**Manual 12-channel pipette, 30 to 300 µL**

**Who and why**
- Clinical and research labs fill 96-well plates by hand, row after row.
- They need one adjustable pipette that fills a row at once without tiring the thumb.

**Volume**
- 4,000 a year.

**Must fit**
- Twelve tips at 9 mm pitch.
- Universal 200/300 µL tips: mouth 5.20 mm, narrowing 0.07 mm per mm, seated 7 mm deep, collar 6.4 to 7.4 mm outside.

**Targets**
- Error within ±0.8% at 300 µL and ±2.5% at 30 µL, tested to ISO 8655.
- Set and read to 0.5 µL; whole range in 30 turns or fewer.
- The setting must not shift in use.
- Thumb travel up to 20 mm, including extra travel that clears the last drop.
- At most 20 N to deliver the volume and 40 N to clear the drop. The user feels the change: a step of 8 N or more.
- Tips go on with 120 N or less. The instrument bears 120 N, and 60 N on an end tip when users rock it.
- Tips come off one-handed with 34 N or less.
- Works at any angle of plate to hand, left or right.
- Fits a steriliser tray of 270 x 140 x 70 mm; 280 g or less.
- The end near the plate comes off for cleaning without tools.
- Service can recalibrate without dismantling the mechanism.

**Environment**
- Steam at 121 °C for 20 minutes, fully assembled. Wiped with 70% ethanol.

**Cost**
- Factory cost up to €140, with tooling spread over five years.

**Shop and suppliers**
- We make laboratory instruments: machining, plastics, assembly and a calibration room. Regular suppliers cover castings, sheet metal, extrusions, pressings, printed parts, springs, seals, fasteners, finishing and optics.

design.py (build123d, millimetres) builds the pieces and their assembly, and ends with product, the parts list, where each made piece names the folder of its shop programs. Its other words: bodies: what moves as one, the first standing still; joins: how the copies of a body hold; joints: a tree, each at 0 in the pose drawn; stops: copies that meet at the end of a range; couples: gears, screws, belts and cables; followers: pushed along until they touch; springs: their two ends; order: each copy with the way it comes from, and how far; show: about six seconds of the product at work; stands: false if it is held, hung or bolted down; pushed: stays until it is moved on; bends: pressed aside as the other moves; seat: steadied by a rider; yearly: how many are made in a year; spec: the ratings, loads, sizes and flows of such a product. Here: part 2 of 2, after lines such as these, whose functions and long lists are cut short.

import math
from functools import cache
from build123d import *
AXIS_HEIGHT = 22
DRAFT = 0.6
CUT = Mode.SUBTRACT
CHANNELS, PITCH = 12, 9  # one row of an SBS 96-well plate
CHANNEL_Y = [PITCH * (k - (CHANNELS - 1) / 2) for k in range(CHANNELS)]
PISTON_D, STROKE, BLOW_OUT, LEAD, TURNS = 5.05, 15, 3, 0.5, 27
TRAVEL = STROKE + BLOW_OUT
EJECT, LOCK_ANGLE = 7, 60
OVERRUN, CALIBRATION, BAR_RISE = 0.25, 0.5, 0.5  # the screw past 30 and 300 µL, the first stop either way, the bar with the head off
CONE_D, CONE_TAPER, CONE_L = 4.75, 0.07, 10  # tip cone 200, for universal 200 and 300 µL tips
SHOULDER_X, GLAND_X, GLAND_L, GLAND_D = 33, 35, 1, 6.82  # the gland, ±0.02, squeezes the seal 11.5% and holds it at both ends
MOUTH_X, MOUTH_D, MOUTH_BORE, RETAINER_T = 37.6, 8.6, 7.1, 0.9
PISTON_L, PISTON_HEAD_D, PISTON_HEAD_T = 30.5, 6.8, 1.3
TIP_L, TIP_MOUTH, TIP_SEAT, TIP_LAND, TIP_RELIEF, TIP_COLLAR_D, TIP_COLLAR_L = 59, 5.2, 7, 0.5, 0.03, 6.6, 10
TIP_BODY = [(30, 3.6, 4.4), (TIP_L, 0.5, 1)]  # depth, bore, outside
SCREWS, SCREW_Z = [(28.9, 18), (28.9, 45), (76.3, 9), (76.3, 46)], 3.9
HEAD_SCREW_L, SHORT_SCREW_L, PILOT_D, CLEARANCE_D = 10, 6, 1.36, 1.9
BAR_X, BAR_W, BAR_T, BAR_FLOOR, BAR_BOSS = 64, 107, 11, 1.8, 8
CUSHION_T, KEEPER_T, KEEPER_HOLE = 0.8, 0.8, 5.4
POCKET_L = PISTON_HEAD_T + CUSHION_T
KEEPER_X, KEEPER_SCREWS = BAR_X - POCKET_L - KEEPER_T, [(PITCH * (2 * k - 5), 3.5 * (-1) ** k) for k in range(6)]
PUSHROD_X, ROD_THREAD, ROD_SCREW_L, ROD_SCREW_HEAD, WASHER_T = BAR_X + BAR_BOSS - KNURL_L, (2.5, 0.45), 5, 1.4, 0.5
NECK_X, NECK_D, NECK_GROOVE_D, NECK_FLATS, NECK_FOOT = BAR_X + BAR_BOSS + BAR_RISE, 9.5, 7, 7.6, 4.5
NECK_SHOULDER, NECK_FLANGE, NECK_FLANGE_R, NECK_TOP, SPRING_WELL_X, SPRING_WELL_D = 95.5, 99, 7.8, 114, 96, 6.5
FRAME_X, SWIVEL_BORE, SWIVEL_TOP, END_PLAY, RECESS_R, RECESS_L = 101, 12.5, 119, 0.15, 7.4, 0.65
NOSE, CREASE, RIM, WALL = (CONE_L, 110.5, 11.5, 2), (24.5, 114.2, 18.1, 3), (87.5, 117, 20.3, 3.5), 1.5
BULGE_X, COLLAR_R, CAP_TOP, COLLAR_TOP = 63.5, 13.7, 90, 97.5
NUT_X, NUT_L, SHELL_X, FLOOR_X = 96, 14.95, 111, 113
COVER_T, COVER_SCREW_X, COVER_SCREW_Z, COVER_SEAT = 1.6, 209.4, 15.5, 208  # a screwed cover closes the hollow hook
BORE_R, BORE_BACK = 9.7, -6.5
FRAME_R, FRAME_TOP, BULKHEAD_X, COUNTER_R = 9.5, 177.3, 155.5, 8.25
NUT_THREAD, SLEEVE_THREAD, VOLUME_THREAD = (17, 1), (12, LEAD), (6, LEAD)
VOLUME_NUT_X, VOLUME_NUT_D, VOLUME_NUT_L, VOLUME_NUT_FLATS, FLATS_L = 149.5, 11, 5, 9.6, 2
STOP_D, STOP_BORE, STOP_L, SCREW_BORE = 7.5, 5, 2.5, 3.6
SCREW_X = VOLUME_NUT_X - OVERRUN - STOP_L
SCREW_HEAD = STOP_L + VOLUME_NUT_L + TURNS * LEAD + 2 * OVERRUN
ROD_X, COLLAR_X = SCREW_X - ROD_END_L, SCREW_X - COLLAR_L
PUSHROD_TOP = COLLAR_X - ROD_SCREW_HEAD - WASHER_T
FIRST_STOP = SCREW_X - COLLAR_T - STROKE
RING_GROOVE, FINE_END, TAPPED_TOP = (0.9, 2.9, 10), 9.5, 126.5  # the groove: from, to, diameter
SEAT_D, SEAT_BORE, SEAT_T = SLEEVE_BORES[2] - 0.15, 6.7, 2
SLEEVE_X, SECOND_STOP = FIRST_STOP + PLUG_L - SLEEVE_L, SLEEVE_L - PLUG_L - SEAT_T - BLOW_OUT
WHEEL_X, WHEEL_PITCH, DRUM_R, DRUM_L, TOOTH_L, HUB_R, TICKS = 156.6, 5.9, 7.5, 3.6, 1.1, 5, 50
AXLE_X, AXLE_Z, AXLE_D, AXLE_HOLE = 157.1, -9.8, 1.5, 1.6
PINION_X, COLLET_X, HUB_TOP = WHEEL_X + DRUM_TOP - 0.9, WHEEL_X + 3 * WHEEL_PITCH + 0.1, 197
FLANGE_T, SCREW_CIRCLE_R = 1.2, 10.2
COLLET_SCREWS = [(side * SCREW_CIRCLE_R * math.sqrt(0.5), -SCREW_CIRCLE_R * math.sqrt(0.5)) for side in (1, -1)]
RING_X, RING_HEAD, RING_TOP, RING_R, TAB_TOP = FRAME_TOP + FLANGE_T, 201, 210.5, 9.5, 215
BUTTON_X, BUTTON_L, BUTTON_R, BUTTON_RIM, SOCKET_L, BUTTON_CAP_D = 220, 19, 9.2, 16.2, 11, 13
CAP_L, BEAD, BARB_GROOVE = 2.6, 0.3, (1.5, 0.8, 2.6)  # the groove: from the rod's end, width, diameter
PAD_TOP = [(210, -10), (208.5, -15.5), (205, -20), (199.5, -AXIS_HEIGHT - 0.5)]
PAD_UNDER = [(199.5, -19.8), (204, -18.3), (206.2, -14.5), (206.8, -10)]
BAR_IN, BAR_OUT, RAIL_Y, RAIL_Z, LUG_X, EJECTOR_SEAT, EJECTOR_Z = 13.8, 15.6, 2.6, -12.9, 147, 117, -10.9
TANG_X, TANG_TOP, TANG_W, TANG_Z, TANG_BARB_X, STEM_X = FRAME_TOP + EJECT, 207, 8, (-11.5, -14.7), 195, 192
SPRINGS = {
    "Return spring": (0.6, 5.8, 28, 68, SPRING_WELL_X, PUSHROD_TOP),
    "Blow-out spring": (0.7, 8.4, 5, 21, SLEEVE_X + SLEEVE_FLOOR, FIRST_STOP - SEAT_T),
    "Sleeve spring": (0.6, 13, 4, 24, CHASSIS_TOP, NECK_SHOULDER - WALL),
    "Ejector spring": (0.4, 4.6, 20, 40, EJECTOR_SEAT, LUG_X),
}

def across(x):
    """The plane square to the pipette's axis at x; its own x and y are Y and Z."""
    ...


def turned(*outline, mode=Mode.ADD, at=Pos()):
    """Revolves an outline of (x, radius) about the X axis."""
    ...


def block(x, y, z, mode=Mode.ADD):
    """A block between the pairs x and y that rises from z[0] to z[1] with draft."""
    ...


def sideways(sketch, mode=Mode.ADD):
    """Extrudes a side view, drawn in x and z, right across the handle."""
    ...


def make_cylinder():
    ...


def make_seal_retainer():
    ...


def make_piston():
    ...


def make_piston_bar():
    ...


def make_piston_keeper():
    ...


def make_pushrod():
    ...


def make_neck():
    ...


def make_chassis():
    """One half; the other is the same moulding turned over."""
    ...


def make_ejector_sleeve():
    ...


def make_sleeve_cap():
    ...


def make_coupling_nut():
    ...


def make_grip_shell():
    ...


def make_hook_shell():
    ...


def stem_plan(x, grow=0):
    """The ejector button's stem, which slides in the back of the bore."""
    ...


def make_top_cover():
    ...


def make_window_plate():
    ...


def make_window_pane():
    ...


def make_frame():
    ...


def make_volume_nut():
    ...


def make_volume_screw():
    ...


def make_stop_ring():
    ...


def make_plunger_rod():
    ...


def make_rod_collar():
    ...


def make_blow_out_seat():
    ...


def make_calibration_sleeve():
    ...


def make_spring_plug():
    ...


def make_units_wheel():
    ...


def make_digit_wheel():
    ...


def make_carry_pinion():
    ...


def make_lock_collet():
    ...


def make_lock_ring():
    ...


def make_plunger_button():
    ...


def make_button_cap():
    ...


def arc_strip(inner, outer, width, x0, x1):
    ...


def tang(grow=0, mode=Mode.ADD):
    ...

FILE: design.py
def make_push_bar():
    with BuildPart() as bar:
        arc_strip(12, 14.2, 16, COLLAR_TOP, FLOOR_X - 0.5)
        arc_strip(BAR_IN, BAR_OUT, 9, COLLAR_TOP + 7, STEM_X - 2)
        block((LUG_X, LUG_X + 3), (0.2 - RAIL_Y, RAIL_Y - 0.2), (-BAR_OUT + 1, -8.5))
        block((LUG_X - 20, TANG_X), (-0.6, 0.6), (-BAR_OUT + 0.5, BORE_BACK - BORE_R - 0.05))  # runs on the shell
        tang()
        with BuildSketch(Plane.XZ):  # barb for the button
            Polygon((TANG_BARB_X, TANG_Z[0] - 0.5), (TANG_BARB_X, TANG_Z[0] + 0.22), (TANG_BARB_X + 0.5, TANG_Z[0] + 0.22), (TANG_BARB_X + 2.5, TANG_Z[0] - 0.5), align=None)
        extrude(amount=1.5, both=True)
    return bar.part


def thumb_pad_side():
    with BuildSketch(mode=Mode.PRIVATE) as side:
        with BuildLine():
            top = Spline(*PAD_TOP)
            Polyline(top @ 1, *PAD_UNDER, top @ 0)
        make_face()
    return side.sketch


def barb_window(mode=CUT):
    return block((TANG_BARB_X - 0.4, TANG_BARB_X + 2.2), (-2, 2), (10, TANG_Z[0] - 1), mode=mode)


def make_ejector_button():
    with BuildPart() as button:
        with BuildSketch(across(199)):
            with Locations((0, (-AXIS_HEIGHT - 10.05) / 2)):
                Rectangle(13.4, AXIS_HEIGHT - 10.05)
            fillet(vertices().group_by(Axis.Y)[0], 5)
        extrude(amount=12, taper=2 * DRAFT)
        sideways(thumb_pad_side(), Mode.INTERSECT)
        extrude(stem_plan(207, -0.1), STEM_X - 207, taper=DRAFT)
        tang(0.01, CUT)
        barb_window()
    return button.part


# ---- Springs and standard parts

def make_spring(name):
    wire, outside, _, _, x0, x1 = SPRINGS[name]
    with BuildPart() as spring:
        with BuildSketch():
            Circle(outside / 2)
            Circle(outside / 2 - wire, mode=CUT)
        extrude(amount=x1 - x0)
    return spring.part


def make_o_ring(inside, cord):
    with BuildPart() as ring:
        Torus((inside + cord) / 2, cord / 2)
    return ring.part


def make_screw(length):
    with BuildPart() as screw:  # pan head, for plastics, 1.7
        turned((-length, 0), (-length, 0.15), (1.4 - length, 0.85), (0, 0.85), (0, 1.6), (0.8, 1.6), (1.4, 1.1), (1.4, 0), at=Rot(0, -90, 0))
    return screw.part


def make_rod_screw():
    r = ROD_THREAD[0] / 2
    with BuildPart() as screw:  # ISO 7380, M2.5
        turned((-ROD_SCREW_L, 0), (-ROD_SCREW_L, r - 0.3), (0.3 - ROD_SCREW_L, r), (0, r), (0, 2.35), (0.2, 2.35), (0.55, 2.15), (ROD_SCREW_HEAD, 0.95), (ROD_SCREW_HEAD, 0), at=Rot(0, -90, 0))
    return screw.part


def make_washer():
    with BuildPart() as washer:  # ISO 7089, M2.5
        with BuildSketch():
            Circle(3)
            Circle(1.35, mode=CUT)
        extrude(amount=WASHER_T)
    return washer.part


def make_axle():
    with BuildPart() as axle:  # ISO 2338, 1.5 x 20
        Cylinder(AXLE_D / 2, 20, align=(Align.CENTER, Align.CENTER, Align.MIN))
        chamfer(axle.edges().filter_by(GeomType.CIRCLE), 0.15)
    return axle.part


def make_tip():
    bore = lambda depth, more=0: (-depth, (TIP_MOUTH - CONE_TAPER * depth) / 2 + more)
    with BuildPart() as tip:  # seated, the land has 0.04 of press on the cone
        turned(bore(0), bore(TIP_LAND), bore(TIP_LAND + 0.2, TIP_RELIEF), bore(TIP_COLLAR_L, TIP_RELIEF), *((-depth, d / 2) for depth, d, _ in TIP_BODY),
               *((-depth, d / 2) for depth, _, d in reversed(TIP_BODY)), bore(TIP_COLLAR_L, 0.5), (-TIP_COLLAR_L, TIP_COLLAR_D / 2), (0, TIP_COLLAR_D / 2))
    return tip.part


def point(x, y=0, z=0):
    return [x, y, AXIS_HEIGHT + z]


def at(x=0, y=0, z=0):
    return Pos(*point(x, y, z))


def along(x, y=0, z=0):
    """Lays a piece whose axis is Z along the pipette."""
    return at(x, y, z) * Rot(0, 90, 0)


def seated(name, y=0, z=0):
    return along(SPRINGS[name][4], y, z)


if __name__ == "__main__":
    cylinder, seal, retainer, piston, short_screw = make_cylinder(), make_o_ring(5, 1), make_seal_retainer(), make_piston(), make_screw(SHORT_SCREW_L)
    chassis, screw, digit_wheel, pinion = make_chassis(), make_screw(HEAD_SCREW_L), make_digit_wheel(), make_carry_pinion()
    halves, tip = [at(), at() * Rot(180, 0, 0)], make_tip()
    assembly = Compound(children=[
        at() * make_frame(),  # Frame-1
        at() * make_grip_shell(),  # Grip shell-1
        at() * make_hook_shell(),  # Hook shell-1
        at() * make_top_cover(),  # Top cover-1
        along(COVER_SCREW_X, 0, COVER_SCREW_Z) * short_screw,  # Cover screw-1
        at() * make_window_plate(),  # Window plate-1
        at() * make_window_pane(),  # Window pane-1
        at(VOLUME_NUT_X) * make_volume_nut(),  # Volume nut-1
        at(SCREW_X) * make_volume_screw(),  # Volume screw-1
        at(SCREW_X) * make_stop_ring(),  # Stop ring-1
        at(ROD_X) * make_plunger_rod(),  # Plunger rod-1
        at(COLLAR_X) * make_rod_collar(),  # Rod collar-1
        at(BUTTON_X) * make_plunger_button(),  # Plunger button-1
        at(BUTTON_X + BUTTON_L - CAP_L) * make_button_cap(),  # Button cap-1
        seated("Return spring") * make_spring("Return spring"),  # Return spring-1
        at(FIRST_STOP - SEAT_T) * make_blow_out_seat(),  # Blow-out seat-1
        seated("Blow-out spring") * make_spring("Blow-out spring"),  # Blow-out spring-1
        at(SLEEVE_X) * make_calibration_sleeve(),  # Calibration sleeve-1
        along(SLEEVE_X + sum(RING_GROOVE[:2]) / 2) * make_o_ring(10, 1.5),  # Calibration ring-1
        at(FIRST_STOP) * make_spring_plug(),  # Spring plug-1
        at(WHEEL_X) * make_units_wheel(),  # Units wheel-1
        *[at(WHEEL_X + k * WHEEL_PITCH) * Rot(36 * digit, 0, 0) * digit_wheel for k, digit in ((1, 0), (2, 3))],  # Digit wheel
        *[at(PINION_X + k * WHEEL_PITCH, 0, AXLE_Z) * pinion for k in range(2)],  # Carry pinion
        along(AXLE_X, 0, AXLE_Z) * make_axle(),  # Pinion axle-1
        at(COLLET_X) * make_lock_collet(),  # Lock collet-1
        *[along(FRAME_TOP + FLANGE_T, y, z) * short_screw for y, z in COLLET_SCREWS],  # Collet screw
        at(RING_X) * make_lock_ring(),  # Lock ring-1
        at() * make_push_bar(),  # Push bar-1
        at() * make_ejector_button(),  # Ejector button-1
        seated("Ejector spring", 0, EJECTOR_Z) * make_spring("Ejector spring"),  # Ejector spring-1
        at(NUT_X) * make_coupling_nut(),  # Coupling nut-1
        along(FRAME_X + (RECESS_L - END_PLAY) / 2) * make_o_ring(12.5, 1),  # Swivel ring-1
        at(NECK_X) * make_neck(),  # Neck-1
        *[half * chassis for half in halves],  # Chassis
        *[half * Pos(x, y, SCREW_Z) * screw for half in halves for x, y in SCREWS],  # Screw
        *[at(0, y) * cylinder for y in CHANNEL_Y],  # Cylinder
        *[along(GLAND_X + GLAND_L / 2, y) * seal for y in CHANNEL_Y],  # Piston seal
        *[at(MOUTH_X, y) * retainer for y in CHANNEL_Y],  # Seal retainer
        *[at(BAR_X - PISTON_L, y) * piston for y in CHANNEL_Y],  # Piston
        *[along(BAR_X - POCKET_L + CUSHION_T / 2, y) * seal for y in CHANNEL_Y],  # Piston cushion
        at(KEEPER_X) * make_piston_keeper(),  # Piston keeper-1
        *[along(KEEPER_X, y, z) * Rot(180, 0, 0) * short_screw for y, z in KEEPER_SCREWS],  # Keeper screw
        at(BAR_X) * make_piston_bar(),  # Piston bar-1
        at(PUSHROD_X) * make_pushrod(),  # Pushrod-1
        along(PUSHROD_TOP) * make_washer(),  # Pushrod washer-1
        along(PUSHROD_TOP + WASHER_T) * make_rod_screw(),  # Pushrod screw-1
        at() * make_ejector_sleeve(),  # Ejector sleeve-1
        at() * make_sleeve_cap(),  # Sleeve cap-1
        seated("Sleeve spring") * make_spring("Sleeve spring"),  # Sleeve spring-1
        *[at(TIP_SEAT, y) * tip for y in CHANNEL_Y],  # Tip
    ])

WHITE, PURPLE, BLACK, STEEL = "#e9eaee plastic", "#7d2a86 plastic", "#26262a plastic", "stainless steel"
DOWN, UP, FRONT, BACK = [-1, 0, 0], [1, 0, 0], [0, 0, 1], [0, 0, -1]


def thread(size, male, x0, x1):
    return {"male": male, "d": size[0], "pitch": size[1], "from": [x0, 0, 0], "to": [x1, 0, 0]}


THREADS = {
    "Frame": [thread(NUT_THREAD, True, FRAME_X, SHELL_X - 1.5), thread(SLEEVE_THREAD, False, SWIVEL_TOP, TAPPED_TOP)],
    "Coupling nut": [thread(NUT_THREAD, False, NECK_FLANGE + 1 - NUT_X, NUT_L - 2)],
    "Calibration sleeve": [thread(SLEEVE_THREAD, True, RING_GROOVE[1], FINE_END)],
    "Volume screw": [thread(VOLUME_THREAD, True, STOP_L, SCREW_HEAD - 1)],
    "Volume nut": [thread(VOLUME_THREAD, False, 0, VOLUME_NUT_L)],
}
MADE = [  # every material bears 121 °C
    ("PP", WHITE, ["Grip shell", "Hook shell", "Top cover", "Ejector sleeve", "Sleeve cap", "Seal retainer"]),
    ("PP", PURPLE, ["Ejector button", "Coupling nut", "Lock ring"]),
    ("PVDF", PURPLE, ["Plunger button", "Button cap"]),
    ("PMP", "#1565c0 plastic", ["Window plate"]),
    ("PMP", "clear", ["Window pane"]),
    ("PP-GF30", WHITE, ["Chassis", "Push bar"]),
    ("PPS-GF40", BLACK, ["Frame", "Piston bar"]),
    ("PVDF", "#b9b9b4 plastic", ["Units wheel", "Digit wheel"]),
    ("PEEK", "#cbc3b0 plastic", ["Cylinder", "Carry pinion", "Blow-out seat", "Volume nut", "Lock collet"]),
    ("stainless steel 316", STEEL, ["Piston"]),
    ("stainless steel 303", STEEL, ["Plunger rod", "Pushrod", "Volume screw", "Stop ring", "Rod collar", "Calibration sleeve", "Spring plug"]),
    ("stainless steel 304", STEEL, ["Piston keeper", *SPRINGS]),
    ("aluminium 6061-T6", "aluminium", ["Neck"]),
]
pieces = {name: {"folder": name.lower().replace(" ", "_").replace("-", "_"), "material": material, "finish": finish} for material, finish, names in MADE for name in names}
for name, threads in THREADS.items():
    pieces[name]["threads"] = threads
pieces["Lock collet"]["flexible"] = True  # only its four fingers bend
pieces.update({
    "Piston seal": {"bought": "ORING 5x1 50 Shore A", "material": "rubber EPDM"},  # with PFPE grease about 0.2 N each; the return spring overcomes 0.55 N each
    "Piston cushion": {"bought": "ORING 5x1 50 Shore A", "material": "rubber EPDM"},
    "Calibration ring": {"bought": "ORING 10x1.5", "material": "rubber EPDM"},
    "Swivel ring": {"bought": "ORING 12.5x1", "material": "rubber EPDM"},
    "Screw": {"bought": "TAPPING 1.7x10", "material": "stainless steel 304", "finish": STEEL},
    **{name: {"bought": "TAPPING 1.7x6", "material": "stainless steel 304", "finish": STEEL} for name in ("Collet screw", "Keeper screw", "Cover screw")},
    "Pushrod screw": {"bought": "ISO7380 M2.5x5", "material": "stainless steel 304", "finish": STEEL},
    "Pushrod washer": {"bought": "ISO7089 M2.5", "material": "stainless steel 304", "finish": STEEL},
    "Pinion axle": {"bought": "ISO2338 1.5x20", "material": "stainless steel 303", "finish": STEEL},
    "Tip": {"bought": "universal pipette tip 300 µL", "material": "PP medical", "finish": "clear", "prop": True},
})


def each(name, count=CHANNELS):
    return [f"{name}-{k + 1}" for k in range(count)]


def pairs(first, second, *word):
    return [[a, b, *word] for a, b in zip(each(first), each(second))]


def joint(name, kind, on, z=0, **more):
    return {"name": name, "type": kind, "on": on, "moves": name, "at": point(SHELL_X, 0, z), "axis": DOWN, **more}


def spring(name, fixed, moving, z=0):
    return {"copy": f"{name}-1", "from": [fixed, point(SPRINGS[name][4], 0, z)], "to": [moving, point(SPRINGS[name][5], 0, z)]}


def put(what, way=None, travel=0):
    return {"put": what if isinstance(what, list) else [what], **({"from": way, "travel": travel} if way else {})}


def channel(k):
    """Cylinder, seal and retainer are pressed together, and go on to their piston as one."""
    return [{"group": f"channel {k}", "steps": [put(f"Cylinder-{k}"), put(f"Piston seal-{k}", UP, 6), put(f"Seal retainer-{k}", UP, 6)]}, put(f"@channel {k}", DOWN, 10)]


def act(name, joint, grip, place, by, *curve):
    return {"act": name, "joint": joint, "from": curve[0][0], "to": curve[-1][0], "grip": grip, "at": place, "hold": "Grip shell-1", "by": by,
            "curve": [list(pair) for pair in curve], "source": "worked"}


THUMB, RIM_GRIP, PAD = point(BUTTON_X + BUTTON_L), point(BUTTON_X + BUTTON_RIM, BUTTON_R), point(PAD_TOP[1][0], 0, PAD_TOP[1][1])
TAB, TAB_EDGE = point(TAB_TOP - 2, 0.2 - RING_R), point(TAB_TOP - 0.5, -7.4, 4.5)
PAWLS, DETENT = ["Lock collet-1", "Units wheel-1"], ["Lock collet-1", "Lock ring-1"]
STROKE_BY = ["Return spring-1", *pairs("Piston seal", "Piston"), "grease"]
TAPERS = pairs("Tip", "Cylinder")
TIPS = {"middle tips": TAPERS[4:8], "next tips": TAPERS[2:4] + TAPERS[8:10], "outer tips": TAPERS[:2] + TAPERS[10:]}
DIAL, TRIM = [-360 * OVERRUN / LEAD, 360 * (TURNS + OVERRUN / LEAD)], 360 * CALIBRATION / LEAD
ACTS = [
    act("unlock", "lock", "Lock ring-1", TAB_EDGE, [DETENT], (LOCK_ANGLE, 18), (57, 26), (52, 14), (6, 12), (0, 0)),
    act("volume dial", "volume", "Plunger button-1", RIM_GRIP, [PAWLS, "grease"], (0, 60), (360 * TURNS, 63)),  # the peak of each click
    act("lock", "lock", "Lock ring-1", TAB, [DETENT], (0, 18), (3, 26), (8, 14), (54, 12), (LOCK_ANGLE, 0)),
    act("swivel head", "head", "Ejector sleeve-1", point(50, RIM[1] / 2 - 1), [["Swivel ring-1", "Neck-1"]], (0, 100), (5, 85), (90, 85)),
    act("tip on", "outer tips", "Tip-1", point(TIP_SEAT - TIP_COLLAR_L / 2, CHANNEL_Y[0], TIP_COLLAR_D / 2), TIPS["outer tips"],
        (TIP_SEAT, 0), (0.6, 0), (0, 34)),  # for four tips; the rack pushes on all twelve at once
    act("plunger first stop", "plunger", "Button cap-1", THUMB, STROKE_BY, (0, 9), (STROKE, 13.5)),
    act("plunger blow-out", "plunger", "Button cap-1", THUMB, [*STROKE_BY, "Blow-out spring-1"], (STROKE, 13.5), (STROKE + 0.1, 24), (TRAVEL, 28)),
    act("tip eject", "ejector", "Ejector button-1", PAD, ["Ejector spring-1", "Sleeve spring-1", *TAPERS],
        (0, 3), (1.5, 4), (1.6, 28), (2.2, 4), (2.3, 28), (2.9, 4), (3, 28), (3.6, 4), (EJECT, 5.5)),  # four tips at each peak
]

product = {
    "name": "Adjustable 12-channel pipette, 30-300 µL",
    "yearly": 4000,
    "pieces": pieces,
    "stands": False,
    "spec": {
        "size": [239, 124.6, 61.8], "grams": 247,
        "mates": [["Cylinder-1", "tip cone 200"], ["Cylinder-1", "pitch 9"]],
        "wetted": ["Cylinder-1", "Piston-1", "Piston seal-1"],  # only the tips hold the sample; these meet its vapour and splashes
        "meets": ["water", "ethanol", "autoclave"], "range_c": [4, 121],
        "work": [{"drive": "plunger", "by": "finger", "out": "pistons", "travel": TRAVEL, "newtons": 4},
                 {"drive": "ejector", "by": "finger", "out": "sleeve", "travel": EJECT, "newtons": 24}],
        # the 120 N of mounting tips reaches both chassis halves through all twelve cylinders
        "loads": [{"on": "Cylinder-1", "newtons": 10, "way": UP, "at": point(0, CHANNEL_Y[0])}, {"on": "Chassis-1", "newtons": 120, "way": UP, "at": point(MOUTH_X + RETAINER_T, 0, 3)},
                  {"joint": "plunger", "newtons": 40}, {"joint": "ejector", "newtons": 34}],
        "acts": ACTS,
    },
    "bodies": {
        "handle": ["Frame-1"],
        "calibration": ["Calibration sleeve-1", "Spring plug-1", "Calibration ring-1", "Blow-out spring-1"],
        "volume": ["Volume screw-1", "Stop ring-1"],
        "plunger": ["Plunger rod-1", "Rod collar-1", "Plunger button-1", "Button cap-1"],
        "seat": ["Blow-out seat-1"],
        "units": ["Units wheel-1"], "first carry": ["Carry pinion-1"], "tens": ["Digit wheel-1"], "second carry": ["Carry pinion-2"], "hundreds": ["Digit wheel-2"],
        "lock": ["Lock ring-1"],
        "ejector": ["Push bar-1", "Ejector button-1"],
        "head": ["Neck-1", *each("Chassis", 2), *each("Screw", 8), *each("Cylinder"), *each("Piston seal"), *each("Seal retainer"), "Sleeve spring-1"],
        "pistons": ["Piston bar-1", "Pushrod-1", "Pushrod washer-1", "Pushrod screw-1", *each("Piston"), *each("Piston cushion"), "Piston keeper-1", *each("Keeper screw", 6),
                    "Return spring-1"],
        "sleeve": ["Ejector sleeve-1", "Sleeve cap-1"],
        **{name: [tip for tip, _ in tapers] for name, tapers in TIPS.items()},
    },
    "joins": [
        # ultrasonic welds, drawn without the ridges that melt
        ["Grip shell-1", "Hook shell-1", "weld"], ["Window pane-1", "Window plate-1", "weld"],
        ["Frame-1", "Grip shell-1", "snap"],  # with the head on, the coupling nut clamps them too
        ["Window plate-1", "Grip shell-1", "snap"], ["Volume nut-1", "Frame-1", "press"], ["Stop ring-1", "Volume screw-1", "press"],
        ["Rod collar-1", "Plunger rod-1", "press"], ["Plunger button-1", "Plunger rod-1", "press"], ["Button cap-1", "Plunger button-1", "snap"],
        ["Ejector button-1", "Push bar-1", "snap"], ["Piston bar-1", "Pushrod-1", "overmould"], ["Sleeve cap-1", "Ejector sleeve-1", "snap"],
        ["Spring plug-1", "Calibration sleeve-1", "press"], *pairs("Seal retainer", "Cylinder", "press"),
    ],
    "joints": [
        joint("volume", "screw", "handle", pitch=LEAD, range=DIAL, holds_by=PAWLS),  # the lock must be open; the thread also locks itself
        joint("plunger", "slide", "volume", range=[0, TRAVEL]),  # at 300 µL; the stroke shortens as the screw goes down, to 4.5 mm at 30 µL
        joint("calibration", "screw", "handle", pitch=LEAD, range=[-TRIM, TRIM], holds_by=["Calibration ring-1", "Frame-1"]),  # by a key, with the window plate prised off
        joint("seat", "slide", "calibration", range=[0, BLOW_OUT]),
        joint("units", "hinge", "handle"),
        # the tens and hundreds wheels run on the units wheel's hub, not on the frame
        joint("first carry", "hinge", "handle", AXLE_Z), joint("tens", "hinge", "handle"),
        joint("second carry", "hinge", "handle", AXLE_Z), joint("hundreds", "hinge", "handle"),
        joint("lock", "hinge", "handle", range=[0, LOCK_ANGLE], holds_by=DETENT),
        joint("ejector", "slide", "handle", range=[0, EJECT]),
        joint("head", "hinge", "handle", holds_by=["Swivel ring-1", "Neck-1"], lifted=True),
        joint("pistons", "slide", "head", range=[-BAR_RISE, TRAVEL]),
        joint("sleeve", "slide", "head", range=[0, EJECT]),
        *(joint(name, "slide", "head", at=point(TIP_SEAT), range=[0, CONE_L], loose=True, holds_by=tapers[0]) for name, tapers in TIPS.items()),
    ],
    "stops": [
        {"joint": "volume", "at": DIAL[0], "between": ["Stop ring-1", "Volume nut-1"]},
        {"joint": "volume", "at": DIAL[1], "between": ["Volume screw-1", "Volume nut-1"]},
        {"joint": "plunger", "at": 0, "between": ["Rod collar-1", "Volume screw-1"]},
        {"joint": "pistons", "at": -BAR_RISE, "between": ["Piston bar-1", "Neck-1"]},
        {"joint": "seat", "at": 0, "between": ["Blow-out seat-1", "Spring plug-1"]},
        {"joint": "seat", "at": BLOW_OUT, "between": ["Blow-out seat-1", "Calibration sleeve-1"]},
        {"joint": "lock", "at": 0, "between": ["Lock ring-1", "Top cover-1"]},
        {"joint": "lock", "at": LOCK_ANGLE, "between": ["Lock ring-1", "Top cover-1"]},
        {"joint": "ejector", "at": 0, "between": ["Push bar-1", "Frame-1"]},
        {"joint": "ejector", "at": EJECT, "between": ["Push bar-1", "Frame-1"]},
        {"joint": "sleeve", "at": 0, "between": ["Sleeve cap-1", "Neck-1"]},
        {"joint": "sleeve", "at": EJECT, "between": ["Sleeve cap-1", "Chassis-1"]},
    ],
    "couples": [{"follows": "units", "drive": "volume", "ratio": 1, "between": ["Units wheel-1", "Plunger rod-1"]}],  # the button turns the rod, whose hexagon turns both screw and wheel
    "followers": [
        {"joint": "seat", "between": ["Blow-out seat-1", "Rod collar-1"], "toward": -1},
        {"joint": "pistons", "between": ["Pushrod screw-1", "Rod collar-1"], "toward": -1},
        {"joint": "sleeve", "between": ["Sleeve cap-1", "Push bar-1"], "toward": -1},
        *({"joint": name, "between": [tapers[0][0], "Ejector sleeve-1"], "toward": -1} for name, tapers in TIPS.items()),  # a freed tip drops off
        {"joint": "first carry", "between": ["Carry pinion-1", "Units wheel-1"], "pushed": True},
        {"joint": "tens", "between": ["Digit wheel-1", "Carry pinion-1"], "pushed": True},
        {"joint": "second carry", "between": ["Carry pinion-2", "Digit wheel-1"], "pushed": True},
        {"joint": "hundreds", "between": ["Digit wheel-2", "Carry pinion-2"], "pushed": True},
    ],
    "bends": [DETENT, PAWLS],
    "springs": [
        spring("Return spring", "head", "pistons"), spring("Blow-out spring", "calibration", "seat"),
        spring("Ejector spring", "handle", "ejector", EJECTOR_Z), spring("Sleeve spring", "head", "sleeve"),
    ],
    "order": [
        put("Grip shell-1"), put("Hook shell-1", UP, 90),
        {"group": "mechanism", "steps": [
            put("Frame-1"),
            {"group": "screw", "steps": [put("Volume nut-1"), put("Volume screw-1", UP, 12), put("Stop ring-1", DOWN, 5)]}, put("@screw", DOWN, 80),
            put("Units wheel-1", UP, 25), put("Digit wheel-1", UP, 40), put("Digit wheel-2", UP, 35),
            put("Carry pinion-1", BACK, 10), put("Carry pinion-2", BACK, 10), put("Pinion axle-1", UP, 25), put("Lock collet-1", UP, 25),
            put(each("Collet screw", 2), UP, 25), put("Lock ring-1", UP, 22),
            {"group": "rod", "steps": [put("Plunger rod-1"), put("Rod collar-1", DOWN, 6)]}, put("@rod", DOWN, 135),
            {"group": "stop", "steps": [put("Calibration sleeve-1"), put("Blow-out spring-1", UP, 20), put("Blow-out seat-1", UP, 10), put("Spring plug-1", UP, 8),
                                        put("Calibration ring-1", DOWN, 5)]}, put("@stop", DOWN, 40),
            put("Ejector spring-1", BACK, 10), put("Push bar-1", BACK, 10)]},
        put("@mechanism", UP, 120), put("Top cover-1", UP, 45), put("Cover screw-1", UP, 12), put("Ejector button-1", UP, 25),
        {"group": "button", "steps": [put("Plunger button-1"), put("Button cap-1", UP, 5)]}, put("@button", UP, 15),
        {"group": "window", "steps": [put("Window plate-1"), put("Window pane-1", BACK, 6)]}, put("@window", FRONT, 10),
        {"group": "lower part", "steps": [
            {"group": "core", "steps": [
                put("Neck-1"), put("Swivel ring-1", UP, 16), put("Coupling nut-1", DOWN, 42), put("Sleeve cap-1", DOWN, 30), put("Sleeve spring-1", DOWN, 30),
                {"group": "drive", "steps": [put("Piston bar-1"), put("Pushrod-1", UP, 10), put(each("Piston"), DOWN, 12), put(each("Piston cushion"), DOWN, 35),
                                             put("Piston keeper-1", DOWN, 35), put(each("Keeper screw", 6), DOWN, 40)]}, put("@drive", DOWN, 80),
                put("Return spring-1", UP, 45), put("Pushrod washer-1", UP, 5), put("Pushrod screw-1", UP, 8),
                *(step for k in range(CHANNELS) for step in channel(k + 1))]},
            put("@core"), put("Chassis-2", BACK, 15), put("Chassis-1", FRONT, 15),
            put(each("Screw", 8)[:4], FRONT, 15), put(each("Screw", 8)[4:], BACK, 15), put("Ejector sleeve-1", DOWN, 90)]},
        put("@lower part", DOWN, 50), put(each("Tip"), DOWN, CONE_L),
    ],
    "show": [
        {"move": {"plunger": STROKE}, "seconds": 0.8}, {"move": {"plunger": 0}, "seconds": 1},
        {"move": {"plunger": TRAVEL}, "seconds": 1}, {"move": {"plunger": 0}, "seconds": 0.6},
        {"move": {"ejector": EJECT - 0.5}, "seconds": 0.5}, {"move": dict.fromkeys(TIPS, CONE_L), "seconds": 0.2}, {"move": {"ejector": 0}, "seconds": 0.4},
        {"move": {"volume": 720}, "seconds": 1.2}, {"move": {"lock": LOCK_ANGLE}, "seconds": 0.5},
    ],
}
